We need a big six-axis robot arm on a floor track, sitting on a skid that can be carried from one ore mill to the next, with a bolting tool on its end. It's for mine operators who reline their own mills. Today two people stand at the shell with a heavy wrench, which is slow and dangerous. The operators run the machine themselves and pay for every repair, so whatever wears or gets hit should come off in their own workshop. It's a premium product: lost hours hurt more than the price. Plan on 200 arms with track a year, about 20 of them as complete cells with skid and tool.

It carries 600 kg including the tool, and reaches 2830 mm from the upright main axis to the wrist centre. I want at least 1.8 m of travel at 1 m/s. It must be able to face any direction, a full circle, at 80°/s; the shoulder does 75°/s, the tool turns at 110°/s, and the other axes do 70°/s. The tool undoes 75 mm liner nuts with up to 4000 N m, and the nuts can lean 2.5° either way. If an axis or the track overruns into its stop at full speed and load, nothing expensive should break.

Tools mount on ISO 9409-1-200-6-M12 and have to be swapped without anyone going near. The site gives 400 V three-phase and 7 bar air, and the control cabinet stands apart. It's dusty and gets hosed down, so the arm and its connections need IP65. Keep the skid inside 3.4 x 4.4 m and everything together under 9 t. It's lifted by crane, or by forks 200 wide and 80 thick at 1240 mm centres. A bought 16 kg robot of about 250 kg rides along; its foot is 450 x 390 with four M12 bolts at 380 x 320.

# The design

**Where 600 kg at full stretch goes**

I start with the arm level. With links of 1300 and 1025 and a shoulder 500 ahead of the upright axis, the wrist centre lies at 2826 mm, and the flange 290 beyond it. The payload alone puts 600 × 9.81 × 2.62 = 15.4 kN m on the shoulder (A2). Link arm, forearm and wrist bring it to about 30 kN m. About the upright axis (A1) the tipping moment is about 41 kN m.

Could a longer fixed arm replace the track? To cover 1.8 m of mill it would need about 0.9 m more reach, and the payload's moment at A2 would rise by 5.3 kN m before any added iron. The track stays.

A motor of 48 N m through a 267:1 cycloidal reducer gives 48 × 267 × 0.8 = 10.25 kN m continuously at A2. Holding 30 without help needs a motor three times as strong, heating all day just to stand still. So a gas-loaded cylinder pulls on the link arm. With the link level its lever is 215 mm, and about 97 kN gives 21 kN m. The drive keeps 9. Two accumulators keep the pull between 72 and 108 kN over the stroke.

At the elbow (A3) the flange load is 600 × 9.81 × 1.315 = 7.7 kN m, plus about 2 from the wrist. A cast-iron counterweight of about 370 kg behind the elbow takes back 2. The reducer is rated at 8, so this axis is nearly full.

**Castings and motors**

Base, column, link arm, fork and swing frame are sand-cast ductile iron. At 200 a year the patterns pay, and a welded column would need many curved plates round its motor room. The foundry asks for 1.5° of draft and I leave 4 mm on machined faces. The link arm's waist, taken as a box of 284 x 210 with 18 mm walls, carries about 14 kN m at 11 MPa, so strength leaves room for stiffness. The forearm is cast aluminium A356, because its mass hangs on both A2 and A3.

Only two motor frames serve seven drives: 192 mm for A1 to A3 and 155 mm for the wrist and the track. That keeps the operator's spares few, though A4 and A5 need a longer shaft end.

| Axis | Ratio | Rated / peak, kN m | Motor speed, rpm |
|---|---|---|---|
| A1 | 225 | 8.6 / 22.5 | 3000 |
| A2 | 267 | 10.25 / 32 | 3340 |
| A3 | 255 | 8 / 20 | 2980 |
| A4, A5 | 242 | 3.5 / 8.7 | 2820 |
| A6 | 161 | 2 / 5 | 2950 |

Leaving out the hand's own weight, A5 holds 600 kg up to 0.59 m from its axis, which is 300 mm beyond the flange. A6 holds it up to 0.34 m off its own axis.

**Three drives down one forearm**

Motors on the wrist would be simple, but three of 18 kg would load the elbow and stand where the tool works. I put them behind the elbow, where they help to balance. They drive two tubes and a solid shaft, nested. Spur pairs of module 3 turn the tubes; mitre gears and toothed belts lead on to A5 and A6. The price is a wrist full of gears, and coupled axes that the controller must correct.

The gears are 42CrMo4. The wrist pinions run at π × 0.12 × 2820 / 60 = 17.7 m/s, so a gear cutter grinds the spur flanks and laps the mitres in pairs after hardening. The A5 carrier is held by twenty M12 screws: 20 × 55 kN × 0.15 × 75 mm = 12.4 kN m by friction, against a peak of 8.7.

**More than a full turn**

A fixed lug and a fixed stop can't give 360°, since both have width. The column's lug therefore pushes a sliding block along a short curved track until it meets a damper at 186°. At full speed and stretch the arm holds ½ × 9600 × 1.4² = 9.4 kJ. The damper is a tube that folds at 125 kN over 80 mm, 10 kJ, and is then replaced. It stands inside the column's skirt, so the column must be lifted off for that. Whether the operators' workshop can do it has to be asked; if not, the skirt needs a hatch.

**The track**

A ball screw would be stiff, but 1 m/s at 40 mm lead means 1500 rpm, and a 45 mm core 2.9 m long in plain end bearings whirls near 650. I use a module 4 rack with a 20-tooth pinion behind a 12:1 angle gearbox. It gives 4.3 kN continuously and 13.2 kN peak for 3750 kg, about 3.5 m/s².

Eight load rollers run above and below two lines of flat C45 rail. They stand 808 apart across the rails and 940 along them. With the arm out over a corner, the worst one carries 41 × √(1/0.808² + 1/0.94²) / 2 plus a quarter of the weight, about 43 kN of its 100 kN static rating. The rail feels 0.418 × √(43000 × 210000 / (26 × 45)) = 1160 MPa under it, so its running faces must be hardened. The rails overhang their seats so that the lower rollers can reach them. Each fender has three 860 J buffers against ½ × 3750 × 1² = 1.9 kJ.

The skid, the beams and the carriage are welded mainly from S355 plate and hollow section. Seats for rails, gearbox and base are milled after welding, when the distortion is over. Reaching over the skid's near side, the arm tips with about 2.5 t m against 6.8 t m of weight.

**Holding a nut**

The bolting head hangs on a crossed roller ring and floats ±4°. Two air cylinders centre it with 1870 N each at 6 bar, and let go when vented. In the other plane the bought nut runner tilts ±3° on trunnions and is locked by screws. The robot lays a steel reaction arm on an abutment before the runner starts. Should it miss, the head leans 15°, so A6 sees 4000 × cos 15° = 3.9 kN m, under its 5 peak. The bracket's 100 x 100 x 6 beam then bends at about 75 MPa. A pneumatic changer swaps tools; hoses and their post stay on the robot's half.

**Cables and hoses**

Motor cables cross the track in an energy chain of 190 mm radius. A1 to A3 have a 17 mm cable each, which on the chain's pin line bends to 181 mm at its inner side, 10.7 diameters, where 7.5 are needed. They end in a plug on the carriage. From there thinner cables hang in a loop and rise through A1's hollow reducer; the 1780 mm of loop and rise share the twist. Tool air and signals run outside in corrugated hose, where a torn one can be changed, and two spring retractors pay out 800 mm each.

**Building and mending it**

The order is skid, track, carriage, base and column, link arm, forearm, wrist, hoses, tool, then counterweight and covers. The wrist is built on a bench and slides on to the outer tube's keyed end. To take it off again, hoses, counterweight, the A6 motor with its coupling, and the gear case come off first, in that order, then all else that sits on the rear ends of the two inner shafts, then twenty-four M10 screws. Each of the four oil baths has its own filler and drain.

**Against the brief**

- Payload: met only in part. A2 holds it continuously with the load's centre up to about 200 mm beyond the flange, A3 only with the centre close to the flange; further out the duty must be cut. The changer alone is 190 mm deep, so a full load always hangs too far out for A3, which needs a larger reducer. How far out will your loads reach? Beyond 200 mm A2 needs a larger motor too.
- Reach: missed by 4 mm, at 2826; the link arm must be 1304 long. Travel: met, 2070 mm, with 1 m/s at 2865 of the motor's 3000 rpm. Full circle: met by the axis and its stops, 370°; how the hose round the base behaves over all of it is to be tested.
- Speeds: the ratios allow them; to be tested under load. Lifting 9 kN m at 75°/s takes 11.8 kW at A2, where the motor is rated at 7.7. With the gearing's losses the motor must give 14.7, and A3's 11.8: both must be larger unless their short-time curves allow it. The same goes for A4's and A5's 3.3 kW: a load 200 mm beyond the flange takes up to 600 × 9.81 × 0.49 × 1.22 / 0.8 = 4.4 kW.
- Nuts: 4000 N m is what the runner is bought for, at 6 bar; whether it can hold that or only peak there must be had from its maker. A lean of 2.5° is taken up by itself in one plane; in the other the tilt must be set beforehand. There the wrist must lean the whole tool to each nut, which is still to be programmed and tested.
- Overrun: missed on the track with the arm stretched across it. The buffers take the energy once the drive is cut, but stopping within 70 mm means at least 7 m/s², and 4.2 t m × 7 = 29 kN m on A1 is over its 22.5. With the arm drawn in it is to be tested. Hydraulic dampers of 150 mm stroke must replace the buffers: 1² / 0.3 = 3.3 m/s² puts 14 kN m on A1. The 270 mm of spare travel has to make room for them. Narrowly missed on A1's own stop too, where rotor and gears add about 1 kJ to the arm's 9.4 and the damper takes 10. Its tube must fold at 150 kN, for 12 kJ, and the stop be checked for that. The drive must be cut first, or it adds 22.5 × 0.08 / 0.313 = 5.8 kJ. Missed on A2: it can hold about 5 kJ, and its 38 x 30 mm buffers only soften a slow touch. A3 and A5 have small buffers too, and A4 and A6 have no stops at all. These axes rely on the drives' braking. A2 and A3 need folding dampers too, one for each end, and A5 bigger buffers; size, room and lost range have to be worked out. A4 and A6 strike nothing when they overrun, but they pull at the hoses, so the control must cut their drives before a hose tears. That cut-off has to be proved with the hoses on.
- Tool face: met in its six M12 threads, 12 mm dowel and 125 mm centring bore; its outside is 240 mm, where the standard has 250; the flange must grow to that, and A6's mastering gauge move outward to clear it. Hands-off swap: missed so far; the changer allows it, but a dock for the tools is still to be designed and tested. IP65: to be tested; the rack is only sheltered.
- Site supply: planned for 400 V and 7 bar; the separate cabinet isn't in the model yet, and the air's pressure loss up to the runner has to be worked out.
- Skid: met, 3040 x 4000 mm over the fork pockets' doublers. The pockets open 240 x 110 at 1240 centres, and there are four crane lugs. The small robot has its pad on the deck, 480 x 420 with four M12 threads at 380 x 320.
- Mass: estimated at 7.75 t, and nearer 8.1 t from the drawn volumes; to be weighed.
- Cost: not costed.

The weakest point in daily use is the wrist hoses. At the ends of A6 they bend to roughly 107 mm, and they don't reach two wrist axes near their ends at once. The ends of A6 are for setting up, not for the work cycle. Even so, the hoses must be led wider or A6's range cut to the least bend their maker allows, and the control must bar the poses they don't reach.

The model that follows is still without these changes. Don't release it before all of them are settled, and with them how far out your loads reach.

design.py (build123d, millimetres) builds the pieces and their assembly, and ends with product, the parts list, where each made piece names the folder of its shop programs. Part 1 of 7:

FILE: design.py
"""Six-axis heavy-payload robot (600 kg, 2830 mm) on a rack-driven track and a transport skid, with its bolting tool."""

import math
from bisect import bisect
from collections import defaultdict
from contextlib import contextmanager
from dataclasses import dataclass, replace
from functools import cache
from itertools import accumulate

from build123d import *


# ---------------------------------------------------------------- axes and pose
CARRIAGE_Y, FOOT_Z = -240, 765
SHOULDER_X, SHOULDER_Z = 500, 1045
LINK_L, FOREARM_L, FOREARM_DROP, HAND_L = 1300, 1025, 55, 290
POSE = {"A1": -5, "A2": -40, "A3": 76, "A4": 0, "A5": 54, "A6": -65}
RANGE = {"A1": (-185, 185), "A2": (-130, 20), "A3": (-100, 144), "A4": (-350, 350), "A5": (-120, 120), "A6": (-350, 350)}

GROUND = Location()
CARRIAGE = Pos(0, CARRIAGE_Y, 0)
BASE = CARRIAGE * Pos(0, 0, FOOT_Z)
COLUMN = BASE * Rot(0, 0, POSE["A1"] - 90)  # x forward, y to the robot's left
SHOULDER = COLUMN * Pos(SHOULDER_X, 0, SHOULDER_Z)
LINK = SHOULDER * Rot(0, POSE["A2"] + 90, 0)  # z toward the elbow
ELBOW = LINK * Pos(0, 0, LINK_L)
ARM = ELBOW * Rot(0, POSE["A3"] - 90, 0) * Pos(0, 0, -FOREARM_DROP)  # x along A4
FORK = ARM * Pos(FOREARM_L, 0, 0) * Rot(POSE["A4"], 0, 0)
HAND = FORK * Rot(0, POSE["A5"], 0)  # x along A6
FLANGE = HAND * Pos(HAND_L, 0, 0) * Rot(POSE["A6"], 0, 0) * Rot(0, -90, 0) * Rot(0, 0, 90)  # z into the flange
TOOL_TURN = Rot(0, 0, -60)  # the tool sits on the flange so that A6 winds its hoses about equally either way
TOOL = FLANGE * TOOL_TURN

# ---------------------------------------------------------------- shop standards
PITCH = {3: 0.5, 4: 0.7, 5: 0.8, 6: 1, 8: 1.25, 10: 1.5, 12: 1.75, 16: 2, 20: 2.5, 24: 3, 30: 3.5}  # ISO 261
CLEARANCE = {3: 3.4, 4: 4.5, 5: 5.5, 6: 6.6, 8: 9, 10: 11, 12: 13.5, 16: 17.5, 20: 22, 24: 26}  # ISO 273
CAP_HEAD = {3: (5.5, 2.5), 4: (7, 3), 5: (8.5, 4), 6: (10, 5), 8: (13, 6), 10: (16, 8), 12: (18, 10), 16: (24, 14), 20: (30, 17)}  # ISO 4762: head, key
HEX_HEAD = {8: (13, 5.3), 12: (18, 7.5), 16: (24, 10), 20: (30, 12.5), 24: (36, 15), 30: (46, 18.7)}  # ISO 4017: across flats, height
DRAFT = math.tan(math.radians(1.5))
STOCK = 4  # on the machined faces of castings
PRESS, PLAY, LEAD_IN = 0.02, 0.06, 1
BEARING_PRESS, K6 = 0.012, 0.01
PILOT = 4  # the depth of the recesses that centre the reducers' carriers
GAUGE_M, GAUGE_REACH, SHORT_GAUGE_REACH, FEELER_GAP, MARK_W = 8, 31, 14, 1.5, 3  # the mastering cartridges: thread, from the seat to the marked face
CUT = Mode.SUBTRACT


def tight(d):
    """A turned diameter that is pressed into a bore of d; ground ones take PRESS."""
    return round(d + 0.055 + d / 2200, 2)


# ---------------------------------------------------------------- features
def on_x(x, y=0, z=0, way=1):
    """A plane square to X; its own axes are Y and (for way = 1) Z."""
    return Plane((x, y, z), (0, 1, 0), (way, 0, 0))


def on_y(y, x=0, z=0, way=-1):
    """A plane square to Y; its own axes are X and (for way = -1) Z."""
    return Plane((x, y, z), (1, 0, 0), (0, way, 0))


def on_z(z, x=0, y=0, way=1):
    """A plane square to Z; its own axes are X and (for way = 1) Y."""
    return Plane((x, y, z), (1, 0, 0), (0, 0, way))


def polar(radius, angle):
    return radius * math.cos(math.radians(angle)), radius * math.sin(math.radians(angle))


def pitch_circle(d, count, start=None):
    return [polar(d / 2, (180 / count if start is None else start) + 360 * k / count) for k in range(count)]


def grid(us, vs):
    return [(u, v) for u in us for v in vs]


def oblong(u0, u1, v0, v1, r=0):
    return [(u0, v0, r), (u1, v0, r), (u1, v1, r), (u0, v1, r)]


def arc_band(r0, r1, half):
    """The outline of a piece of a ring, that many degrees to each side of X."""
    slant = math.cos(math.radians(half))
    return [polar(r0, -half), polar(r1, -half), (r1 / slant, 0, r1), polar(r1, half), polar(r0, half), (r0 / slant, 0, r0)]


def symmetric(half):
    """An outline from its right half."""
    return [*half, *((-p[0], *p[1:]) for p in half[::-1])]


def rounded(before, corner, after):
    """A corner (u, v), or the start, middle and end of the arc at a corner (u, v, radius)."""
    at = Vector(*corner[:2])
    if len(corner) < 3 or not corner[2]:
        return [at]
    a, b = (Vector(*before[:2]) - at).normalized(), (Vector(*after[:2]) - at).normalized()
    half, r = math.radians(a.get_angle(b)) / 2, corner[2]
    return [at + a * (r / math.tan(half)), at + (a + b).normalized() * (r / math.sin(half) - r), at + b * (r / math.tan(half))]


def outline(shape, plane=Plane.XY):
    """A sketch on the plane: a diameter, or a list of corners."""
    if isinstance(shape, (int, float)):
        return Face(Wire.make_circle(shape / 2, plane))
    corners = [rounded(shape[k - 1], p, shape[(k + 1) % len(shape)]) for k, p in enumerate(shape)]
    edges = []
    for corner, following in zip(corners, corners[1:] + corners[:1]):
        if len(corner) > 1:
            edges.append(Edge.make_three_point_arc(*corner))
        if (following[0] - corner[-1]).length > 1e-6:
            edges.append(Edge.make_line(corner[-1], following[0]))
    return plane * Face(Wire(edges))


def prism(shape, plane, height, mode=Mode.ADD):
    extrude(outline(shape, plane), height, dir=plane.z_dir, mode=mode)


def block(x0, x1, y0, y1, z0, z1, r=0, mode=Mode.ADD):
    prism(oblong(x0, x1, y0, y1, r), on_z(z0), z1 - z0, mode)


def turned(profile, plane=Plane.XY, mode=Mode.ADD):
    """Revolves corners (radius, height) about the plane's normal."""
    revolve(outline(profile, Plane(plane.origin, plane.x_dir, -plane.y_dir)), Axis(plane.origin, plane.z_dir), mode=mode)


def ring(bore, d, z0, z1, edge=0):
    """The profile of a ring or disc, its edges chamfered."""
    a, b = bore / 2, d / 2
    if not edge:
        return [(a, z0), (b, z0), (b, z1), (a, z1)]
    inside = [(a + edge, z1), (a, z1 - edge), (a, z0 + edge), (a + edge, z0)] if a else [(0, z1), (0, z0)]
    return [(b - edge, z0), (b, z0 + edge), (b, z1 - edge), (b - edge, z1), *inside]


def ground(start, lengths):
    """The outside of a ground shaft. lengths: (diameter, up to) in turn. A taper leads on to each seat, and in from both ends."""
    (first, _), (last, stop) = lengths[0], lengths[-1]
    corners = [(first / 2 - 0.3, start), (first / 2, start + 1.5)]
    for (d, z), (following, _) in zip(lengths, lengths[1:]):
        taper = round(4 * (following - d), 1)
        corners += [(d / 2, z - max(taper, 0)), (following / 2, z - min(taper, 0))]
    return [*corners, (last / 2, stop - 1.5), (last / 2 - 0.3, stop)]


def boss(d, z0, z1, r=0):
    """The profile of a cast boss or core print: d at its tip z1, with draft toward z0."""
    return [(0, z0), (d / 2 + abs(z1 - z0) * DRAFT, z0), (d / 2, z1, r), (0, z1)]


@dataclass(frozen=True)
class Holes:
    """Holes that go in against the plane's normal. kind: "through", "tapped", "tapped through", "reamed" or "reamed blind"."""
    plane: Plane
    points: list
    d: float
    depth: float
    kind: str = "through"
    fine: float = 0  # the pitch of a fine thread

    @property
    def pitch(self):
        return self.fine or PITCH[self.d]

    @property
    def drill_d(self):
        return round(self.d - self.pitch, 1) if "tapped" in self.kind else self.d

    @property
    def drill_depth(self):
        return self.depth + 3 * self.pitch if self.kind == "tapped" else self.depth

    @property
    def blind(self):
        return self.kind in ("tapped", "reamed blind")


@dataclass(frozen=True)
class Seat:
    """A milled face, bore or counterbore: all that stands on the plane within shape is cut away, up to height. clear: the diameter that is open already."""
    plane: Plane
    shape: object
    height: float
    clear: float = 0
    points: tuple = ((0, 0),)
    fit: bool = False  # H7


@dataclass(frozen=True)
class Bolts:
    """A bolted joint. The plane is the joint's face, with its normal toward the heads."""
    plane: Plane
    points: list
    m: int
    grip: float
    length: int
    standard: str = "ISO4762"

    def through(self, above=0):
        return Holes(self.plane.offset(self.grip + above), self.points, CLEARANCE[self.m], self.grip + above)

    def tapped(self, wall=0):
        return Holes(self.plane, self.points, self.m, wall or self.length - self.grip + 2 * PITCH[self.m], "tapped through" if wall else "tapped")

    def counterbores(self, depth, d=0):
        return Seat(self.plane.offset(self.grip), d or CAP_HEAD[self.m][0] + 2, depth, points=self.points)

    def moved(self, place):
        return replace(self, plane=Plane(place * self.plane.location))


def oil_ports(plane, wall, points=((0, 0),)):
    return Holes(plane, points, SCREW_PLUG_TAPER_D, wall, "tapped through", SCREW_PLUG_TAPER_PITCH)


def zero_mark(plane):
    """At the axis' mastering angle it lines up with a gauge's feeler, or with a notch on the next link."""
    return Holes(plane, [(0, 0)], MARK_W, 5, "reamed blind")


def gauge_socket(plane, wall):
    return Holes(plane, [(0, 0)], GAUGE_M, wall, "tapped through")


def drill(table):
    for holes in table:
        r, core = holes.d / 2, holes.drill_d / 2
        run_out = [(core, -holes.depth), (core, -holes.drill_depth)] if holes.kind == "tapped" else []
        with BuildPart(mode=Mode.PRIVATE) as hole:
            turned([(0, 0), (r, 0), (r, -holes.depth), *run_out, (0, -holes.drill_depth - 0.6 * core * holes.blind)])
        add([holes.plane.location * Pos(*p) * hole.part for p in holes.points], mode=CUT)


def mill(table):
    for seat in table:
        extrude([outline(seat.shape, Plane(seat.plane.location * Pos(*p))) for p in seat.points], seat.height, dir=seat.plane.z_dir, mode=CUT)


def plate(shape, thickness, holes=(), windows=(), seats=()):
    """A flat piece on z = 0. windows: outlines, or (diameter, x, y)."""
    with BuildPart() as flat:
        prism(shape, Plane.XY, thickness)
        for window in windows:
            prism(*((window[0], on_z(0, *window[1:])) if isinstance(window, tuple) else (window, Plane.XY)), thickness, CUT)
        mill(seats)
        drill(holes)
    return flat.part


@dataclass(frozen=True)
class Strip:
    """A strip folded along path (x, z), with its metal on the left; its width is centred on y = 0."""
    path: list
    thickness: float
    width: float

    @property
    def radius(self):
        return 1.5 * self.thickness

    @property
    def legs(self):
        return [Vector(*b) - Vector(*a) for a, b in zip(self.path, self.path[1:])]

    @property
    def turns(self):
        return [math.degrees(math.atan2(a.cross(b).Z, a.dot(b))) for a, b in zip(self.legs, self.legs[1:])]


def folded(strip, holes=()):
    left = [Vector(-leg.Y, leg.X).normalized() for leg in strip.legs]
    near, far = [], []
    for p, a, b, turn in zip(strip.path, left[:1] + left, left + left[-1:], [0, *strip.turns, 0]):
        q = Vector(*p) + (a + b) * (strip.thickness / (1 + a.dot(b)))
        near.append((*p, bool(turn) * (strip.radius + strip.thickness * (turn > 0))))
        far.append((q.X, q.Y, bool(turn) * (strip.radius + strip.thickness * (turn < 0))))
    with BuildPart() as sheet:
        prism(near + far[::-1], on_y(strip.width / 2), strip.width)
        drill(holes)
    return sheet.part


def hollow_section(w, h, wall, length):
    """EN 10219, along z from 0."""
    with BuildPart() as tube:
        with BuildSketch():
            RectangleRounded(w, h, 2 * wall)
            RectangleRounded(w - 2 * wall, h - 2 * wall, wall, mode=CUT)
        extrude(amount=length)
    return tube.part


def round_piece(profile, holes=(), seats=(), slots=()):
    with BuildPart() as piece:
        turned(profile)
        for d, z0, z1 in slots:
            turned(ring(d, 2 * d, z0, z1), mode=CUT)
        mill(seats)
        drill(holes)
    return piece.part


# ---------------------------------------------------------------- lofted bodies
def section(x, y0, y1, z0, z1, n):
    """The outline across X at x, widest on the parting z = 0. n: 2 an ellipse, 3 full, 6 nearly square."""
    y, half, edges, spans = (y0 + y1) / 2, (y1 - y0) / 2, [], 16
    for high in (z1, z0):
        lean = DRAFT * abs(high) * min(n - 2, 1)
        turns = [k * math.pi / 400 for k in range(401)]
        rise = [abs(math.sin(t)) ** (2 / n) if 0 < k < 400 else 0 for k, t in enumerate(turns)]
        fine = [Vector(x, y + (half - lean * r) * math.copysign(abs(math.cos(t)) ** (2 / n), math.cos(t)), high * r) for t, r in zip(turns, rise)]
        run = [0, *accumulate((b - a).length for a, b in zip(fine, fine[1:]))]
        spots = [(bisect(run, s := run[-1] * k / spans) - 1, s) for k in range(1, spans)]
        points = [fine[0], *(fine[i] + (fine[i + 1] - fine[i]) * ((s - run[i]) / (run[i + 1] - run[i])) for i, s in spots), fine[-1]]
        ways = [Vector(0, -lean, way * high).normalized() * (run[-1] / spans) for way in (1, -1)]
        edges.append(Edge.make_spline(points, ways, parameters=list(range(spans + 1)), scale=False))
    return Wire(edges)


def room_section(x, y0, y1, z0, z1, n):
    """A core's outline in a skin of that fullness: flat sides and round corners."""
    radius = min(0.49 * min(y1 - y0, z1 - z0), 1.25 / n * math.sqrt((y1 - y0) * (z1 - z0)))
    return outline(oblong(y0, y1, z0, z1, radius), on_x(x)).outer_wire()


def even(rows, count):
    """Rows at even steps, on curves that pass through the given ones and never overshoot them."""
    steps = [math.hypot(b[0] - a[0], max(abs(v - u) for u, v in zip(a[1:5], b[1:5]))) for a, b in zip(rows, rows[1:])]
    rates = [[(v - u) / h for u, v in zip(a, b)] for a, b, h in zip(rows, rows[1:], steps)]
    slopes = [rates[0], *([2 * p * q / (p + q) if p * q > 0 else 0 for p, q in zip(a, b)] for a, b in zip(rates, rates[1:])), rates[-1]]
    for i in range(count):
        s, k = i * sum(steps) / (count - 1), 0
        while k < len(steps) - 1 and s > steps[k]:
            s, k = s - steps[k], k + 1
        t, h = s / steps[k], steps[k]
        yield [(1 + 2 * t) * (1 - t) ** 2 * a + t * (1 - t) ** 2 * h * p + t * t * (3 - 2 * t) * b + t * t * (t - 1) * h * q for a, b, p, q in zip(rows[k], rows[k + 1], slopes[k], slopes[k + 1])]


def lofted(rows, plane=Plane.XY, mode=Mode.ADD, form=section, count=24, ruled=False):
    add(Solid.make_loft([plane * form(*row) for row in even(rows, count)], ruled), mode=mode)


# ---------------------------------------------------------------- keys, bearings, screws
KEY_L, SET_SCREW_L = 25, 16
KEYS = {20: (6, 6, 3.5), 32: (10, 8, 5), 38: (10, 8, 5), 40: (12, 8, 5)}  # DIN 6885-1, by shaft: width, height, depth in the shaft
LOW_KEYS = {35: (10, 6, 3.7), 50: (14, 6, 4), 116: (32, 11, 7.6)}  # DIN 6885-3, for the sizes of the hollow shafts
CIRCLIPS = {20: (1.2, 19, 1.3, 2.6, 4), 35: (1.5, 33, 1.6, 3.9, 5.6), 50: (2, 47, 2.15, 5.1, 6.9), 110: (4, 114, 4.15, -9, -10.4)}  # DIN 471 and 472: thickness, groove diameter and width, radial width, lugs
SHIMS, SHIM_T = {20: 28, 35: 45}, 1  # DIN 988; the thickness is picked at assembly
SHOULDER_D, SHOULDER_M, SHOULDER_THREAD = 20, 16, 22  # ISO 7379
SCREW_PLUG_TAPER_D = 16  # thread's major diameter, midway along
SCREW_PLUG_TAPER_PITCH = 1.5  # thread pitch
SCREW_PLUG_TAPER_L = 10  # length
SCREW_PLUG_TAPER_S = 8  # hexagon socket across flats
SCREW_PLUG_TAPER_SOCKET = 5  # socket depth


def key_size(d):
    return (KEYS | LOW_KEYS)[round(d)]


def keyway_top(d):
    return d / 2 + key_size(d)[1] - key_size(d)[2] + 0.3


def keyway(d, z0, z1):
    block(0, keyway_top(d), -key_size(d)[0] / 2, key_size(d)[0] / 2, z0, z1, mode=CUT)


def fitted_key(d, z0, z1):
    w, h, sunk = key_size(d)
    block(d / 2 - sunk, d / 2 + h - sunk, -w / 2, w / 2, z0, z1)


def key_outline(d, length):
    w = key_size(d)[0]
    return oblong(-w / 2, w / 2, -length / 2, length / 2, w / 2 - 0.1)


def key_seats(d, heights, length=KEY_L):
    return [Seat(on_x(d / 2 - key_size(d)[2]), key_outline(d, length), key_size(d)[2] + 1, points=[(0, z) for z in heights])]


def make_key(d, length=KEY_L):
    with BuildPart() as key:
        prism(key_outline(d, length), on_x(0), key_size(d)[1])
    return key.part


def grooves(d, *starts):
    """Circlip grooves: diameter, from, to."""
    return [(CIRCLIPS[d][1], z, z + CIRCLIPS[d][2]) for z in starts]


def make_circlip(d):
    thick, groove, _, width, lug = CIRCLIPS[d]
    r, gap = groove / 2, abs(lug)
    with BuildPart() as clip:
        with BuildSketch():
            Circle(max(r, r + lug))
            Circle(min(r, r + lug), mode=CUT)
            Rectangle(3 * gap, d, align=(Align.CENTER, Align.MAX), mode=Mode.INTERSECT)
        extrude(amount=thick)
        turned(ring(*sorted((groove, groove + 2 * width)), 0, thick))
        block(-gap / 2, gap / 2, -d, 0, 0, thick, mode=CUT)
        drill([Holes(on_z(thick), grid((-gap, gap), [-math.sqrt((r + lug / 2) ** 2 - gap**2)]), 0.4 * gap, thick)])
    return clip.part


def make_shim(d):
    return round_piece(ring(d + 0.1, SHIMS[d], 0, SHIM_T))


def make_shoulder_screw(length):
    r, tip = SHOULDER_D / 2 - PRESS, -length - SHOULDER_THREAD
    with BuildPart() as screw:
        turned([(0, tip), (SHOULDER_M / 2, tip), (SHOULDER_M / 2, -length), (r, -length), (r, 0), (15, 0), (15, 14, 1.5), (0, 14)])
        prism(pitch_circle(10 / math.cos(math.pi / 6), 6), on_z(5), 9, CUT)
    return screw.part


def make_screw_plug_taper_plug():
    with BuildPart() as plug:
        with Locations((0, 0, -SCREW_PLUG_TAPER_L / 2)):  # the thread tapers 1:16
            Cone(SCREW_PLUG_TAPER_D / 2 - SCREW_PLUG_TAPER_L / 64, SCREW_PLUG_TAPER_D / 2 + SCREW_PLUG_TAPER_L / 64, SCREW_PLUG_TAPER_L)
        chamfer(plug.edges().group_by(Axis.Z)[0] + plug.edges().group_by(Axis.Z)[-1], 0.6 * SCREW_PLUG_TAPER_PITCH)
        with BuildSketch():
            RegularPolygon(SCREW_PLUG_TAPER_S / 2, 6, major_radius=False)
        extrude(amount=-SCREW_PLUG_TAPER_SOCKET, mode=Mode.SUBTRACT)
    return plug.part


def make_screw(standard, m, length):
    with BuildPart() as screw:
        turned([(0, -length), (m / 2 - 0.5, -length), (m / 2, 0.5 - length), (m / 2, 0), (0, 0)])
        if standard == "ISO4762":
            head, key = CAP_HEAD[m]
            turned([(0, 0), (head / 2, 0), (head / 2, 0.9 * m), (head / 2 - 0.1 * m, m), (0, m)])
            prism(pitch_circle(key / math.cos(math.pi / 6), 6), on_z(0.45 * m), m, CUT)
        else:
            flats, height = HEX_HEAD[m]
            collar = 0.2 * m if standard == "DIN6921" else 0
            prism(pitch_circle(flats / math.cos(math.pi / 6), 6, 0), Plane.XY, height + collar)
            if collar:
                prism(2.15 * m, Plane.XY, collar)
    return screw.part


def make_dowel(d, length):
    return round_piece(ring(0, d, 0, length, d / 10))


def make_diamond_pin(d, length, seated):
    """Above its round shank it bears on two lands only, across x, so that it takes up the error in its distance from a round dowel."""
    r, land, shank, lead = d / 2, d / 2 - 0.02, seated - 1, d / 10
    with BuildPart() as pin:
        turned([(0, 0), (r - lead, 0), (r, lead), (r, shank), (r - 0.5, shank), (r - 0.5, shank + 2), (land, shank + 2), (land, length - lead), (land - lead, length), (0, length)])
        for way in (1, -1):
            prism([(way * u * d, v * d) for u, v in ((0.1, -0.55), (0.6, -0.55), (0.6, 0.55), (0.1, 0.55), (0.4, 0))], on_z(shank + 1), length, CUT)
    return pin.part


def make_set_screw():
    with BuildPart() as screw:
        turned(ring(0, 8, -SET_SCREW_L, 0, 0.6))
        prism(pitch_circle(4 / math.cos(math.pi / 6), 6), on_z(-6), 6, CUT)
    return screw.part


BEARINGS = {"6004": (20, 42, 12), "6007": (35, 62, 14), "6010": (50, 80, 16), "6018": (90, 140, 24), "22212": (60, 110, 28)}  # bore, outside, width


def make_inner_ring(size):
    bore, d, width = BEARINGS[size]
    depth = (d - bore) / 2
    with BuildPart() as race:
        turned(ring(bore, bore + 0.6 * depth, 0, width, 0.3))
        with Locations((0, 0, width / 2)), PolarLocations((bore + d) / 4, round(1.6 * (bore + d) / depth)):
            Cylinder(0.22 * depth - 0.02, width - 3.8)
    return race.part


def make_outer_ring(size):
    """With its two seals."""
    bore, d, width = BEARINGS[size]
    depth = (d - bore) / 2
    with BuildPart() as race:
        turned(ring(d - 0.56 * depth, d, 0, width, 0.3))
        for z in (0.6, width - 1.8):
            turned(ring(bore + 0.6 * depth + 0.1, d - 1, z, z + 1.2))
    return race.part


def make_shaft_seal(bore, d, width):
    with BuildPart() as seal:
        turned(ring(bore, d, 0, width))
        turned(ring(bore + 4, d - 4, 2, width), mode=CUT)
    return seal.part


# ---------------------------------------------------------------- servo motors: flange on z = 0, shaft up, sockets toward +x
@dataclass(frozen=True)
class Motor:
    name: str
    side: int
    length: int
    spigot: int
    circle: int
    m: int
    shaft: int
    shaft_l: int
    kg: int
    journal: int  # behind the shaft's shoulder, which lies in the flange's face (IEC 60072)
    flange: int = 16

    @property
    def hub_bore(self):
        """Of a hub that the shaft slides into."""
        return self.shaft + PLAY

    def bolts(self, plane):
        return Bolts(plane, pitch_circle(self.circle, 4), self.m, self.flange, 35 if self.m > 10 else 30)

    def sockets(self):
        """The mouths of the power and the resolver socket, which look toward the flange."""
        return [(self.side / 2 + 22, y, 85 - self.length) for y in (-25, 25)]


MAIN_MOTOR = Motor("AC servo motor 192 frame, 600 V, 48 N m at stall with 20 A, 7.7 kW at 2000 rpm, 150 N m peak, to 3500 rpm in field weakening, keyed k6 shaft with M12 centre hole, with oil seal, 24 V brake and resolver", 192, 335, 180, 215, 12, 38, 70, 39, 45)
WRIST_MOTOR = Motor("AC servo motor 155 frame, 600 V, 18 N m at stall with 9 A, 3.3 kW at 3000 rpm, 55 N m peak, short or long keyed k6 shaft with M12 centre hole, with oil seal, 24 V brake and resolver", 155, 255, 130, 165, 10, 32, 58, 18, 40)
LONG_SHAFT_MOTOR = replace(WRIST_MOTOR, shaft_l=80)  # the A4 and A5 motors have the long shaft end of DIN 748, which reaches under their pinions' teeth


def make_motor_housing(motor):
    half, back, corner = motor.side / 2, -motor.length, 0.215 * motor.side
    body = symmetric([(half - corner, -half, 4), (half - corner + 4, corner - half - 4, 8), (half, corner - half, 4), (half, half - corner, 4), (half - corner + 4, half - corner + 4, 8), (half - corner, half, 4)])
    cap = symmetric([(half - corner - 10, 8 - half, 10), (half - 8, corner + 10 - half, 10), (half - 8, half - corner - 10, 10), (half - corner - 10, half - 8, 10)])
    with BuildPart() as housing:
        prism(cap, on_z(back + 6), 24)
        fillet(housing.edges().group_by(Axis.Z)[0], 6)
        prism(44, on_z(back), 6)
        prism(body, on_z(back + 30), motor.length - 30 - motor.flange)
        block(-half, half, -half, half, -motor.flange, 0, r=0.13 * motor.side)
        prism(motor.spigot - PLAY, Plane.XY, 4)
        with Locations((0, 0, back + 5)), PolarLocations(half - 24, 4, 45):
            Cylinder(5, 6)
        for x, y, z in motor.sockets():
            block(half - 2, x + 14, y - 14, y + 14, z - 48, z - 20, r=5)
            prism(23, on_z(z - 20, x, y), 20)
        bore, seat, shaft = half - 14, motor.journal / 2 + 20, motor.journal / 2 + 0.1
        turned([(0, 4), (shaft + 10, 4), (shaft + 10, -1), (shaft, -1), (shaft, -6), (seat, -6), (seat, -24), (bore, -24), (bore, back + 52), (seat, back + 52), (seat, back + 12), (0, back + 12)], mode=CUT)
        drill([motor.bolts(on_z(0, way=-1)).through()])
    return housing.part


def make_motor_stator(motor):
    d, back = motor.side - 28, 112 - motor.length
    with BuildPart() as stator:
        turned(ring(0.55 * motor.side, d, back, -44))
        turned(ring(0.55 * motor.side + 8, d - 12, back - 16, -28, 4))
    return stator.part


def centre_hole(shaft_l):
    """DIN 332-D M12."""
    return Holes(on_z(shaft_l), [(0, 0)], 12, 28, "tapped")


def make_motor_rotor(motor):
    with BuildPart() as rotor:
        turned(ring(0, motor.journal, 15 - motor.length, 0))
        turned(ring(0, motor.shaft + K6, -2, motor.shaft_l, LEAD_IN))
        turned(ring(0, 0.55 * motor.side - 2, 112 - motor.length, -44))
        fitted_key(motor.shaft, 22, motor.shaft_l - 4)
        drill([centre_hole(motor.shaft_l)])
    return rotor.part


def make_motor_bearing(motor):
    with BuildPart() as bearing:
        turned(ring(motor.journal + PLAY, motor.journal + 40, 0, 18, 0.5))
        for z in (0, 17):
            turned(ring(motor.journal + 12, motor.journal + 28, z, z + 1), mode=CUT)
    return bearing.part


def make_motor_brake(motor):
    with BuildPart() as brake:
        turned(ring(motor.journal + 1, motor.side - 44, 0, 38, 1))
        turned(ring(motor.side - 64, motor.side, 26, 32), mode=CUT)
    return brake.part


def make_motor_resolver(motor):
    with BuildPart() as resolver:
        turned(ring(motor.journal + 1, motor.journal + 40, 4, 14))
        turned(ring(motor.journal + 10, motor.journal + 32, 0, 18, 2))
    return resolver.part


# ---------------------------------------------------------------- cycloidal reducers: the carrier's face on z = 0, the rest below
@dataclass(frozen=True)
class Reducer:
    kind: str
    ratio: int
    rated: int  # N m; it bears 2.5 times as much while speeding up
    kg: int
    length: int
    case: int
    carrier: int
    flange: tuple  # diameter, depth of its front and of its back
    case_screws: tuple  # circle, count, thread, length
    carrier_screws: tuple  # circle, count, thread, length, grip (0: they pass through the carrier)
    recess: tuple  # diameter and depth of the pilot in the carrier's face
    input_d: int
    marks: tuple = (0, 0)  # the angles of the mastering notches in case and carrier

    @property
    def name(self):
        return f"{self.kind} {self.ratio}:1, {self.rated / 1000:g} kN m, with main bearings, seals and zero marks"

    @property
    def rim(self):
        """The depth of the main bearings' section, and their width."""
        return round(0.045 * self.case), round(0.16 * self.length)

    @property
    def crank_r(self):
        return round((self.input_d + self.carrier) / 4 - 0.05 * self.carrier)

    @property
    def holder_seat(self):
        """The floor of the slot across the flange's rim that lines up a gauge holder."""
        return on_x(1 - self.flange[0] / 2, 0, -sum(self.flange[1:]) / 2, -1)

    def case_bolts(self):
        circle, count, m, length = self.case_screws
        return Bolts(on_z(-self.flange[2]), pitch_circle(circle, count), m, self.flange[2] - self.flange[1], length)

    def carrier_bolts(self):
        circle, count, m, length, grip = self.carrier_screws
        return Bolts(on_z(0, way=1 if grip else -1), pitch_circle(circle, count), m, grip or self.length, length)


GAUGE_ANGLE, GAUGE_R = 64, 294  # the gauge of A2 feels the ring outside its screws
A1_GEAR = Reducer("hollow cycloidal reducer", 71, 9000, 210, 190, 520, 472, (600, 55, 90), (560, 24, 16, 60), (428, 18, 16, 220, 0), (0, 0), 130, (90, 180))
A2_GEAR = Reducer("cycloidal reducer with motor seat", 267, 14000, 200, 170, 490, 430, (596, 13, 47), (556, 24, 16, 60), (300, 24, 16, 65, 40), (180, 6), 70, (-GAUGE_ANGLE, -GAUGE_ANGLE))
A3_GEAR = Reducer("cycloidal reducer", 255, 8000, 80, 145, 330, 290, (396, 37, 65), (364, 24, 12, 50), (230, 18, 16, 55, 30), (0, 0), 44)
A4_GEAR = Reducer("hollow cycloidal reducer", 121, 3500, 24, 82, 236, 206, (282, 23, 43), (260, 24, 10, 40), (180, 18, 10, 100, 0), (124, 16), 64)
A5_GEAR = replace(A4_GEAR, carrier_screws=(150, 20, 12, 45, 28), recess=(90, 10))  # the pilot sleeve alone centres its carrier, and the screws' clamping carries the torque
A6_GEAR = Reducer("cycloidal reducer", 161, 2000, 18, 82, 200, 174, (250, 24, 44), (228, 24, 8, 35), (150, 12, 10, 30, 16), (80, 6), 50)
A1_DOWELS = Holes(on_z(0), pitch_circle(A1_GEAR.carrier_screws[0], 2, 0), 12, 16, "reamed blind")  # they set the A1 pinion's backlash
A1_DRAIN = oil_ports(on_z(-A1_GEAR.length, *polar(A1_GEAR.crank_r, 180), way=-1), 16)  # of the gear room above the carrier
JOURNAL_SEAL = (90, 110, 12)
HOLDER_W, HOLDER_BOLTS = 16, Bolts(on_z(0), [(0, -5), (0, 5)], 4, 10, 16)  # the gauge holders of A4 and A6
HOLDER_GAUGE = gauge_socket(on_z(HOLDER_BOLTS.grip, 0, -41), HOLDER_BOLTS.grip)
HOLDER_OUTLINE, HOLDER_HOLES = oblong(-HOLDER_W / 2, HOLDER_W / 2, -50, 10, 2), [HOLDER_BOLTS.through(), HOLDER_GAUGE]
HOLDER_THREADS = {gear: [HOLDER_BOLTS.moved(gear.holder_seat.location).tapped()] for gear in (A4_GEAR, A6_GEAR)}


def make_reducer_case(gear, closed=False):
    d, front, back = gear.flange
    depth, width = gear.rim
    with BuildPart() as case:
        turned(ring(gear.carrier + 0.4, gear.case - round(gear.case / 2000, 2), -gear.length, -6, LEAD_IN))
        turned(ring(gear.case - 4, d, -back, -front, LEAD_IN))
        for z in (-12 - width, 4 - gear.length):
            turned(ring(0, gear.carrier + depth, z, z + width), mode=CUT)
        if closed:
            turned([(0, -gear.length - 1), (gear.carrier / 2 + 2, -gear.length - 1), (gear.carrier / 2 + 2, -gear.length), (gear.case / 2 - 2, -gear.length), (gear.case / 2 - 2, -gear.length - 2.5), (0, -gear.length - 2.5)])
        for r, z0, z1 in ((d / 2, -back, -front), (gear.case / 2, -front, -6)):
            prism(4, on_z(z0, *polar(r, gear.marks[0])), z1 - z0, CUT)
        if gear is A4_GEAR:  # the screws of its seal's retainer
            with Locations((0, 0, -4.5)), PolarLocations((gear.case + gear.carrier) / 4, 36, 5):
                Cylinder(4, 4)
        if gear in HOLDER_THREADS:
            prism(oblong(-(HOLDER_W + PLAY) / 2, (HOLDER_W + PLAY) / 2, (front - back) / 2, (back - front) / 2), gear.holder_seat, 2, CUT)
        drill([gear.case_bolts().through(), *HOLDER_THREADS.get(gear, [])])
    return case.part


def disc_levels(gear):
    """Where the two discs begin, and their thickness."""
    low, high = 5 + gear.rim[1] - gear.length, -13 - gear.rim[1]
    return (low, (low + high) / 2), (high - low) / 2 - 0.5


def make_reducer_carrier(gear):
    depth, width = gear.rim
    (low, _), thick = disc_levels(gear)
    with BuildPart() as carrier:
        turned(ring(gear.input_d + 0.2, gear.carrier - PLAY, -gear.length, 0, LEAD_IN))
        prism(4, on_z(-6, *polar(gear.carrier / 2, gear.marks[1])), 6, CUT)
        turned(ring(0, gear.case, low - 0.5, low + 2 * thick + 1), mode=CUT)
        for p in pitch_circle(2 * gear.crank_r, 3, 60):
            prism(0.17 * gear.carrier, on_z(low - 1, *p), 2 * thick + 3)
        for z in (-12 - width, 4 - gear.length):
            turned(ring(gear.carrier - depth, gear.case, z, z + width), mode=CUT)
        for p in pitch_circle(2 * gear.crank_r, 3, 0):
            prism(0.08 * gear.carrier, on_z(low - 8, *p), 2 * thick + 14, CUT)
        turned(ring(0, gear.input_d + 16.2, 5.95 - gear.length, 14.05 - gear.length), mode=CUT)
        if gear.recess[0]:
            prism(gear.recess[0], on_z(0, way=-1), gear.recess[1], CUT)
        if gear is A1_GEAR:
            prism(10, A1_DRAIN.plane, -gear.length, CUT)
        drill(carrier_holes(gear))
    return carrier.part


def carrier_holes(gear):
    bolts, more = gear.carrier_bolts(), {A1_GEAR: [A1_DOWELS, A1_DRAIN], A2_GEAR: [MAIN_MOTOR.bolts(Plane.XY).tapped()]}
    return [bolts.tapped() if gear.carrier_screws[4] else bolts.through(), *more.get(gear, [])]


def make_reducer_bearing(gear):
    depth, width = gear.rim
    with BuildPart() as bearing:
        turned(ring(gear.carrier - depth, gear.carrier + depth - PLAY, PLAY / 2, width - PLAY / 2, 1))
    return bearing.part


def make_reducer_disc(gear):
    with BuildPart() as disc:
        with BuildSketch():
            Circle(gear.carrier / 2 - 2)
            Circle(gear.input_d / 2 + 4, mode=CUT)
            with PolarLocations(gear.crank_r, 3):
                Circle(0.065 * gear.carrier, mode=CUT)
            with PolarLocations(gear.crank_r, 3, 60):
                Circle(0.085 * gear.carrier + 3, mode=CUT)
            if not gear.carrier_screws[4]:
                with Locations(*gear.carrier_bolts().points):
                    Circle(gear.carrier_screws[2] / 2 + 3, mode=CUT)
        extrude(amount=disc_levels(gear)[1])
    return disc.part


ECCENTRIC = 1.5


def make_reducer_crank(gear):
    levels, thick = disc_levels(gear)
    with BuildPart() as crank:
        prism(0.08 * gear.carrier, on_z(levels[0] - 8), 2 * thick + 14)
        for z, x in zip(levels, (ECCENTRIC, -ECCENTRIC)):
            prism(0.13 * gear.carrier, on_z(z, x), thick)
    return crank.part


def input_bearing(gear):
    turned(ring(0, gear.input_d + 16, 6 - gear.length, 14 - gear.length))


def make_reducer_input(gear, z0, z1, bore=0, socket=None, stub=None, seal=None):
    """The input shaft from z0 to z1. socket and stub: (diameter, from, to) of a keyed bore and of a keyed shaft end."""
    with BuildPart() as shaft:
        turned(ring(0, gear.input_d, z0, z1, LEAD_IN))
        input_bearing(gear)
        if stub:
            turned(ring(0, *stub))
            fitted_key(stub[0], stub[2] - 28, stub[2] - 2)
        if socket:
            turned(ring(0, *socket), mode=CUT)
            keyway(*socket)
        if bore:
            turned(ring(0, bore, z0, z1 + 100), mode=CUT)
        if seal:
            prism(seal[1], on_z(z0), seal[2], CUT)
    return shaft.part


# ---------------------------------------------------------------- base
CLAMP_H = 62  # from a hose clamp's foot to the hose's axis
CLAMP_BOLTS = Bolts(on_z(0), [(0, -32), (0, 32)], 8, 10, 20)
FOOT_D, FOOT_T, A1_Z = 1000, 40, 560
A1_AT = Pos(0, 0, A1_Z)
BASE_TOP = A1_Z - A1_GEAR.flange[2]
BASE_BOLTS = Bolts(on_z(0), pitch_circle(900, 8), 24, FOOT_T, 100, "ISO4017")
BASE_DOWELS = Holes(on_z(0, way=-1), pitch_circle(900, 2, 0), 20, 28, "reamed blind")
BASE_DOOR_Z, BASE_DOOR_D = 190, 170  # the cables' way out at the rear
DRUM_R, DRUM_T, DRUM_Z, DRUM_H, DRUM_SPAN = 386, 2, 100, 412, 300
DRUM_BOLTS = [Bolts(Plane(Rot(0, 0, a) * on_x(DRUM_R, 0, 120).location), [(0, 0)], 8, DRUM_T, 16) for a in (-10, -90, -170)]
BASE_SEATS = [Seat(on_z(0, way=-1), FOOT_D + 10, STOCK, 696), Seat(on_z(BASE_TOP), 630, STOCK, 500), Seat(on_z(BASE_TOP - 52), A1_GEAR.case, 52, 505), BASE_BOLTS.counterbores(12, 60)]
BASE_HOLES = [BASE_BOLTS.through(8), BASE_DOWELS, A1_GEAR.case_bolts().moved(A1_AT).tapped(), *(bolts.tapped() for bolts in DRUM_BOLTS)]


def base_outside():
    with BuildPart() as outside:
        turned([(0, -STOCK), (FOOT_D / 2 + 1, -STOCK), (FOOT_D / 2 - 1, FOOT_T + 3, 10), (DRUM_R + 1, FOOT_T + 6, 24), (DRUM_R - 1.5, 150, 100), (312, 400, 100), (308, BASE_TOP + STOCK), (0, BASE_TOP + STOCK)])
    return outside.part


def base_core():
    with BuildPart() as core:
        prism(BASE_DOOR_D, on_y(200, z=BASE_DOOR_Z, way=1), 200)
        add(base_outside(), mode=Mode.INTERSECT)
        turned([(0, -60), (350, -60), (352, -STOCK), (350, 150, 100), (290, 395, 20), (256, BASE_TOP - 46), (253, BASE_TOP + 60), (0, BASE_TOP + 60)])
    return core.part


def make_base():
    with BuildPart() as base:
        add(base_outside())
        add(base_core(), mode=CUT)
        mill(BASE_SEATS)
        drill(BASE_HOLES)
    return base.part


# ---------------------------------------------------------------- rotating column
TURRET_R, SKIRT_Z, TURRET_TOP, A1_MOTOR_Z, A1_CENTRES = 360, 520, 636, 645, 150
A2_FACE_Y = -8
A2_AT = on_y(A2_FACE_Y, way=1).location
A1_MOTOR_PAD = on_z(A1_MOTOR_Z, 0, -A1_CENTRES)
A1_PINION_WAY = 86  # the cored hole under the motor passes the pinion, and stays inside the gear room's wall
HORN_X, HORN_Z, HORN_Y = -270, 800, -372  # the counterbalancer's pivot
HORN_RIB, HORN_RIB_T = [(-345, 0), (-130, 0), (-130, 60), (-215, 270), (-345, 270)], 26  # ties the horn to the barrel's wall
PIN_BORE, PIN_DEPTH = 70, 82
PIN_FLANGE_BOLTS = Bolts(on_z(0), pitch_circle(96, 4), 8, 10, 25)
HORN_AT = on_y(HORN_Y, HORN_X, HORN_Z)
CABLE_TUBE_D = JOURNAL_SEAL[0]
A1_LUG_W = 60
A1_LUG = (298, 350, -A1_LUG_W / 2, A1_LUG_W / 2, 562, 610)  # inside the skirt, it meets the trailing stop's horn
A1_FILLER = oil_ports(on_z(TURRET_TOP, -160, -70), 38)
A1_MARK_R, A1_MARK_Z, A1_MASTERING = 338, 537, -20
A1_GAUGE = gauge_socket(on_y(-A1_MARK_R - GAUGE_REACH, 0, A1_MARK_Z), GAUGE_REACH - 3)
GAUGE_SEAT_R, GAUGE_SEAT_D, GAUGE_BRACKET_T = 256, 44, GAUGE_REACH + A2_FACE_Y - A2_GEAR.flange[1]  # the A2 gauge's bracket is let into the column's right side
GAUGE_BRACKET_AT = on_y(GAUGE_BRACKET_T, SHOULDER_X, SHOULDER_Z).location * Rot(0, 0, GAUGE_ANGLE) * Pos(GAUGE_SEAT_R, 0)
GAUGE_BRACKET_BOLTS = Bolts(on_z(0), grid([-10], (-8, 8)), 5, GAUGE_BRACKET_T, 20)
A2_GAUGE = gauge_socket(on_z(0, GAUGE_R - GAUGE_SEAT_R, way=-1), GAUGE_BRACKET_T)
GAUGE_BRACKET_HOLES = [GAUGE_BRACKET_BOLTS.through(), A2_GAUGE]
# height, rear x, front x, reach to the left at the rear and at the front, rear and front corner radius
COLUMN_ROWS = [(604, -352, 352, 350, 350, 340, 340), (660, -350, 410, 354, 356, 330, 260), (720, -338, 490, 360, 356, 325, 130), (800, -305, 600, 372, 335, 320, 50),
               (880, -258, 694, 380, 305, 310, 34), (960, -185, 741, 380, 278, 295, 30), (1045, -65, 755, 372, 258, 265, 30), (1130, 85, 740, 352, 246, 215, 30),
               (1210, 235, 694, 320, 242, 140, 30), (1266, 350, 627, 284, 240, 80, 30), (1292, 430, 563, 252, 234, 42, 28), (1299, 468, 528, 226, 222, 18, 18)]
COLUMN_ROOM = [(TURRET_TOP + 2, -326, 350, 326, 326, 280, 270), (720, -314, 455, 336, 332, 285, 125), (800, -281, 566, 349, 313, 285, 44), (880, -233, 667, 357, 284, 280, 24),
               (960, -157, 718, 357, 258, 270, 20), (1045, -29, 733, 348, 239, 240, 20), (1130, 127, 717, 326, 226, 190, 20), (1210, 280, 665, 291, 222, 115, 20),
               (1256, 377, 600, 254, 218, 60, 20), (1275, 450, 538, 214, 206, 20, 20)]
WINDOW_X, WINDOW_Z, WINDOW_A, WINDOW_B, WINDOW_TILT = 462, 1030, 245, 200, 22
COLUMN_A2_BOLTS = A2_GEAR.carrier_bolts().moved(Pos(SHOULDER_X, 0, SHOULDER_Z) * A2_AT)
HOSE_ARM_TURN = -31  # of the arm against its bolts
HOSE_ARM_AT = Pos(200, -160, A1_MOTOR_Z) * Rot(0, 0, -45 + HOSE_ARM_TURN)
HOSE_ARM_BOLTS = Bolts(Plane(Rot(0, 0, -HOSE_ARM_TURN)), grid((-30, 30), (-30, 30)), 10, 10, 25)
COLUMN_CLAMP = Pos(128, -256, A1_MOTOR_Z)

COLUMN_SEATS = [Seat(on_z(SKIRT_Z, way=-1), 2 * TURRET_R + 4, STOCK, 680), Seat(on_z(A1_Z, way=-1), 500, STOCK, 380), Seat(on_z(A1_MOTOR_Z), oblong(-108, 108, -262, -38, 12), STOCK),
                Seat(on_z(A1_MOTOR_Z), oblong(80, 274, -332, -84, 12), STOCK), Seat(A1_MOTOR_PAD.offset(-6), MAIN_MOTOR.spigot, 6, A1_PINION_WAY - 2, fit=True),
                Seat(on_z(TURRET_TOP + 4, way=-1), CABLE_TUBE_D, 42, 76, fit=True), Seat(on_y(A2_FACE_Y - PILOT, SHOULDER_X, SHOULDER_Z), 480, STOCK, 250), Seat(on_y(A2_FACE_Y, SHOULDER_X, SHOULDER_Z), A2_GEAR.carrier, PILOT, 250, fit=True),
                Seat(COLUMN_A2_BOLTS.plane.offset(COLUMN_A2_BOLTS.grip), 332, STOCK + 2, 250), Seat(HORN_AT, 150, STOCK, 50), Seat(HORN_AT.offset(-PIN_DEPTH), PIN_BORE, PIN_DEPTH, 54, fit=True),
                Seat(Plane(GAUGE_BRACKET_AT), GAUGE_SEAT_D, GAUGE_BRACKET_T)]
COLUMN_DOWELS = replace(A1_DOWELS, plane=on_z(A1_Z, way=-1))
COLUMN_HOLES = [A1_GEAR.carrier_bolts().moved(A1_AT).tapped(), COLUMN_DOWELS, MAIN_MOTOR.bolts(A1_MOTOR_PAD).tapped(), COLUMN_A2_BOLTS.through(),
                HOSE_ARM_BOLTS.moved(HOSE_ARM_AT).tapped(), CLAMP_BOLTS.moved(COLUMN_CLAMP).tapped(), PIN_FLANGE_BOLTS.moved(HORN_AT.location).tapped(), A1_FILLER, A1_GAUGE,
                GAUGE_BRACKET_BOLTS.moved(GAUGE_BRACKET_AT).tapped(), zero_mark(on_x(-TURRET_R, 0, SKIRT_Z + 8, -1))]


def column_section(wall):
    """Sections with a flat back at y = wall; toward the top they lean away from it, for draft."""
    def form(z, x0, x1, y0, y1, r0, r1):
        lean = Plane(Pos(0, 0, z) * Rot(-2 * (max(0, z - 900) / 400) ** 2, 0, 0))
        return outline([(x0, wall), (x1, wall), (x1 - 1.3 * DRAFT * y1, y1, r1), (x0 + 1.3 * DRAFT * y0, y0, r0)], lean).outer_wire()
    return form


@cache
def column_outside():
    with BuildPart() as outside:
        lofted(COLUMN_ROWS, form=column_section(0), count=30)
        turned([(0, SKIRT_Z - STOCK), (TURRET_R, SKIRT_Z - STOCK), (TURRET_R, TURRET_TOP, 6), (0, TURRET_TOP)])
        prism([(-102, -46, 16), (102, -46, 16), (102, -92, 10), (264, -92, 16), (256, -215, 20), (150, -310, 20), (96, -310, 16), (96, -254, 10), (-102, -254, 16)], on_z(TURRET_TOP - 20), A1_MOTOR_Z + STOCK - TURRET_TOP + 20)
        extrude(outline([polar(310, 174), polar(365, 174), polar(365, 206), polar(310, 206), polar(312, 190)], on_y(10, SHOULDER_X, SHOULDER_Z)), 62, dir=(0, -1, 0), taper=2)  # the A2 buffers' stop
        turned(boss(460, -10, STOCK + PILOT - A2_FACE_Y), on_y(0, SHOULDER_X, SHOULDER_Z))
        turned(boss(24, -16, 0, 3), A1_GAUGE.plane)
        turned([(0, -70), (88, -70, 55), (95, 0), (64, STOCK - HORN_Y), (0, STOCK - HORN_Y)], on_y(0, HORN_X, HORN_Z))
    return outside.part


@cache
def column_core():
    with BuildPart() as core:
        lofted(COLUMN_ROOM, form=column_section(36), count=20)
        for y, grow in ((200, 0), (440, -6)):
            with BuildSketch(on_y(y, WINDOW_X, WINDOW_Z)):
                Ellipse(WINDOW_A + grow, WINDOW_B + grow, rotation=WINDOW_TILT)
        loft()
        turned(boss(262, -60, 90), on_y(0, SHOULDER_X, SHOULDER_Z))
        prism([(-130, TURRET_TOP + 1), (130, TURRET_TOP + 1), (130, 930, 110), (-130, 930, 110)], on_y(60), 100)
        turned([(0, -48), (60, -48, 30), (66, 0), (45, 260), (30, 290), (27, 430), (0, 430)], on_y(0, HORN_X, HORN_Z))
        prism(HORN_RIB, on_z(HORN_Z - HORN_RIB_T / 2), HORN_RIB_T, CUT)
    return core.part


def turret_core():
    """The gear room and the hollow of the skirt."""
    with BuildPart() as core:
        turned([(0, 470), (342, 470), (342, 600, 12), (240, 600, 12), (238, A1_Z - STOCK), (194, A1_Z - STOCK), (193, 600, 3), (0, 600)])
        block(*A1_LUG, r=5, mode=CUT)
        turned(boss(A1_PINION_WAY, -52, 20), A1_MOTOR_PAD)
        turned(boss(78, 595, 660))
    return core.part


def make_column():
    with BuildPart() as column:
        add(column_outside())
        add([column_core(), turret_core()], mode=CUT)
        mill(COLUMN_SEATS)
        drill(COLUMN_HOLES)
    return column.part


# ---------------------------------------------------------------- link arm
HUB_Y, HEAD_Y, HEAD_OUT_Y = A2_FACE_Y - A2_GEAR.flange[2], -215, -440
A3_AT = on_y(HEAD_Y).location
EYE_X, EYE_Z, EYE_Y = -215, -65, HORN_Y  # the counterbalancer's pin
EYE_AT = on_y(EYE_Y, EYE_X, EYE_Z)
HEAD_R, ELBOW_STOP_R, A3_LUG_W, A3_LUG_Y = 194, 246, 52, -186  # the lug behind the head meets the A3 buffers
A3_MARK_Z = 2  # beyond the face of the A3 carrier
ALONG_LINK = Plane((0, 0, 0), (0, 0, 1), (1, 0, 0))
# along the link, inner and outer side (to the robot's right), rear and front, fullness
LINK_ROWS = [(-268, 165, 250, -40, 40, 2.6), (-240, 140, 275, -125, 125, 3), (-160, 125, 305, -220, 220, 3.4), (0, 120, 330, -268, 268, 3.8), (160, 128, 364, -244, 244, 4), (330, 158, 402, -192, 192, 4.2),
             (600, 205, 432, -152, 152, 4.4), (900, 228, 438, -142, 142, 4.4), (1120, 236, 436, -160, 160, 4.2), (1300, 240, 432, -184, 184, 4), (1410, 246, 424, -146, 146, 3.6), (1464, 262, 402, -82, 82, 3), (1482, 290, 370, -30, 30, 2.6)]
LINK_ROOM = [(-215, 165, 252, -120, 120, 3), (-150, 145, 279, -200, 200, 3.4), (0, 140, 304, -240, 240, 3.8), (160, 150, 339, -224, 224, 4), (330, 180, 379, -173, 173, 4.2),
             (600, 224, 412, -134, 134, 4.4), (900, 246, 420, -124, 124, 4.4), (1120, 254, 418, -142, 142, 4.2), (1300, 258, 414, -164, 164, 4), (1400, 264, 406, -128, 128, 3.6), (1445, 280, 386, -70, 70, 3)]
LINK_A3_BOLTS = A3_GEAR.carrier_bolts().moved(Pos(0, 0, LINK_L) * A3_AT)
HEAD_COVER_BOLTS = Bolts(on_y(HEAD_OUT_Y, 0, LINK_L), pitch_circle(322, 6, 0), 8, 5, 16)
LINK_PAD_Y, LINK_PADS = -446, (400, 880)
CORE_HOLE = on_y(-230, 0, 900, way=1)
LINK_PAD_BOLTS = Bolts(on_y(LINK_PAD_Y), CLAMP_BOLTS.points, 8, 10, 25)
LINK_SEATS = [Seat(on_y(HUB_Y, way=1), 596, STOCK, 476), Seat(on_y(HUB_Y - 38, way=1), A2_GEAR.case, 38, 474), Seat(on_y(HEAD_Y + PILOT, 0, LINK_L, way=1), 396, STOCK, 170), Seat(on_y(HEAD_Y, 0, LINK_L, way=1), A3_GEAR.carrier, PILOT, 170, fit=True),
              Seat(on_y(HEAD_OUT_Y, 0, LINK_L), 356, STOCK, 290), Seat(LINK_A3_BOLTS.plane.offset(LINK_A3_BOLTS.grip), 258, STOCK, 170),
              Seat(EYE_AT, 170, STOCK), Seat(EYE_AT.offset(-PIN_DEPTH), PIN_BORE, PIN_DEPTH, 52, fit=True), Seat(on_y(LINK_PAD_Y), 100, STOCK, points=[(0, z) for z in LINK_PADS]),
              Seat(CORE_HOLE, 70, 6), Seat(CORE_HOLE.offset(-20), 42, 20, 30, fit=True)]
LINK_HOLES = [A2_GEAR.case_bolts().moved(A2_AT).tapped(), LINK_A3_BOLTS.through(), HEAD_COVER_BOLTS.tapped(), *(LINK_PAD_BOLTS.moved(Pos(0, 0, z)).tapped() for z in LINK_PADS),
              PIN_FLANGE_BOLTS.moved(EYE_AT.location).tapped(), zero_mark(on_x(HEAD_R, HEAD_Y - A3_MARK_Z, LINK_L))]


@cache
def link_outside():
    with BuildPart() as outside:
        lofted(LINK_ROWS, ALONG_LINK, count=36)
        turned([(0, -HUB_Y - STOCK), (294, -HUB_Y - STOCK), (292, 120), (282, 215, 45), (0, 215)], on_y(0))
        extrude(outline(oblong(-280, A3_LUG_Y, -A3_LUG_W / 2, A3_LUG_W / 2, 5), on_x(10 - HEAD_R, 0, LINK_L, -1)), ELBOW_STOP_R + 10 - HEAD_R, taper=1.5)
        prism(2 * HEAD_R + 14, on_y(HEAD_Y + PILOT, 0, LINK_L, way=1), 40, CUT)
        turned([(0, -HEAD_Y - PILOT - STOCK), (HEAD_R, -HEAD_Y - PILOT - STOCK), (HEAD_R, 335, 40), (0, 335)], on_y(0, 0, LINK_L))
        turned([(0, 330), (178, 330), (174, STOCK - HEAD_OUT_Y), (0, STOCK - HEAD_OUT_Y)], on_y(0, 0, LINK_L))
        prism([(EYE_X - 62, EYE_Z - 60, 58), (0, EYE_Z - 68), (0, EYE_Z + 68), (EYE_X - 62, EYE_Z + 60, 58)], on_y(-130), STOCK - EYE_Y - 130)
        for z in LINK_PADS:
            turned([(0, 400), (62, 400), (42, STOCK - LINK_PAD_Y), (0, STOCK - LINK_PAD_Y)], on_y(0, 0, z))
    return outside.part


@cache
def link_core():
    with BuildPart() as core:
        lofted(LINK_ROOM, ALONG_LINK, form=room_section, count=18, ruled=True)
        turned([(0, -10), (241, -10), (241, 85), (258, 105), (258, 192, 20), (0, 192)], on_y(0))
        turned([(0, 150), (88, 150), (88, 249), (148, 249, 6), (148, 500), (0, 500)], on_y(0, 0, LINK_L))
        turned([(0, 270), (58, 270, 12), (62, 380), (0, 380)], on_y(0, EYE_X, EYE_Z), CUT)
        turned(boss(52, 250, 420), on_y(0, EYE_X, EYE_Z))
        turned(boss(32, -30, 40), CORE_HOLE)
    return core.part


def make_link_arm():
    with BuildPart() as link:
        add(link_outside())
        add(link_core(), mode=CUT)
        mill(LINK_SEATS)
        drill(LINK_HOLES)
    return link.part


# ---------------------------------------------------------------- arm, gear case and counterweight
NOSE_X, NOSE_D, NOSE_PILOT, SPACER_L, ARM_BACK_X, A3_PAD_Y = 460, 296, 226, 50, -290, 150
FORK_BACK_X = -422
A4_AT = on_x(FOREARM_L + FORK_BACK_X).location
A3_IN_ARM = Pos(0, 0, FOREARM_DROP) * A3_AT
A3_FLANGE_Y = HEAD_Y + A3_GEAR.flange[2]
A3_MOTOR_PAD = on_y(A3_PAD_Y, 0, FOREARM_DROP, way=1)
SIDE_CAP = on_y(154, 277, 0, way=1)
WEIGHT_Y, LEDGE_Z, LEDGE_X = 80, 178, -170
# along the arm, underside and top, left and right side (toward the link arm), fullness
ARM_ROWS = [(ARM_BACK_X - STOCK, -222, 222, -292, 168, 4.8), (-230, -220, 220, -272, 164, 4.6), (-170, -216, 214, -215, 158, 4.1), (-105, -208, 206, -156, 152, 3.6), (0, -192, 192, -140, 142, 3), (120, -174, 176, -142, 144, 2.5),
            (260, -158, 158, -149, 149, 2.15), (400, -149, 149, -149, 149, 2), (NOSE_X + STOCK, -148, 148, -148, 148, 2)]
ARM_ROOM = [(-264, -153, 153, -252, 146, 6.5), (-220, -155, 155, -244, 144, 6), (-165, -168, 168, -188, 138, 4.3), (-105, -180, 180, -126, 130, 3), (0, -174, 174, -118, 124, 3), (120, -156, 158, -122, 126, 2.5), (260, -140, 140, -131, 131, 2.15), (380, -131, 131, -131, 131, 2), (425, -108, 108, -108, 108, 2)]
JAW_BOLTS = Bolts(on_z(LEDGE_Z, -250, WEIGHT_Y), [(0, -135), (0, 135)], 16, 20, 45)
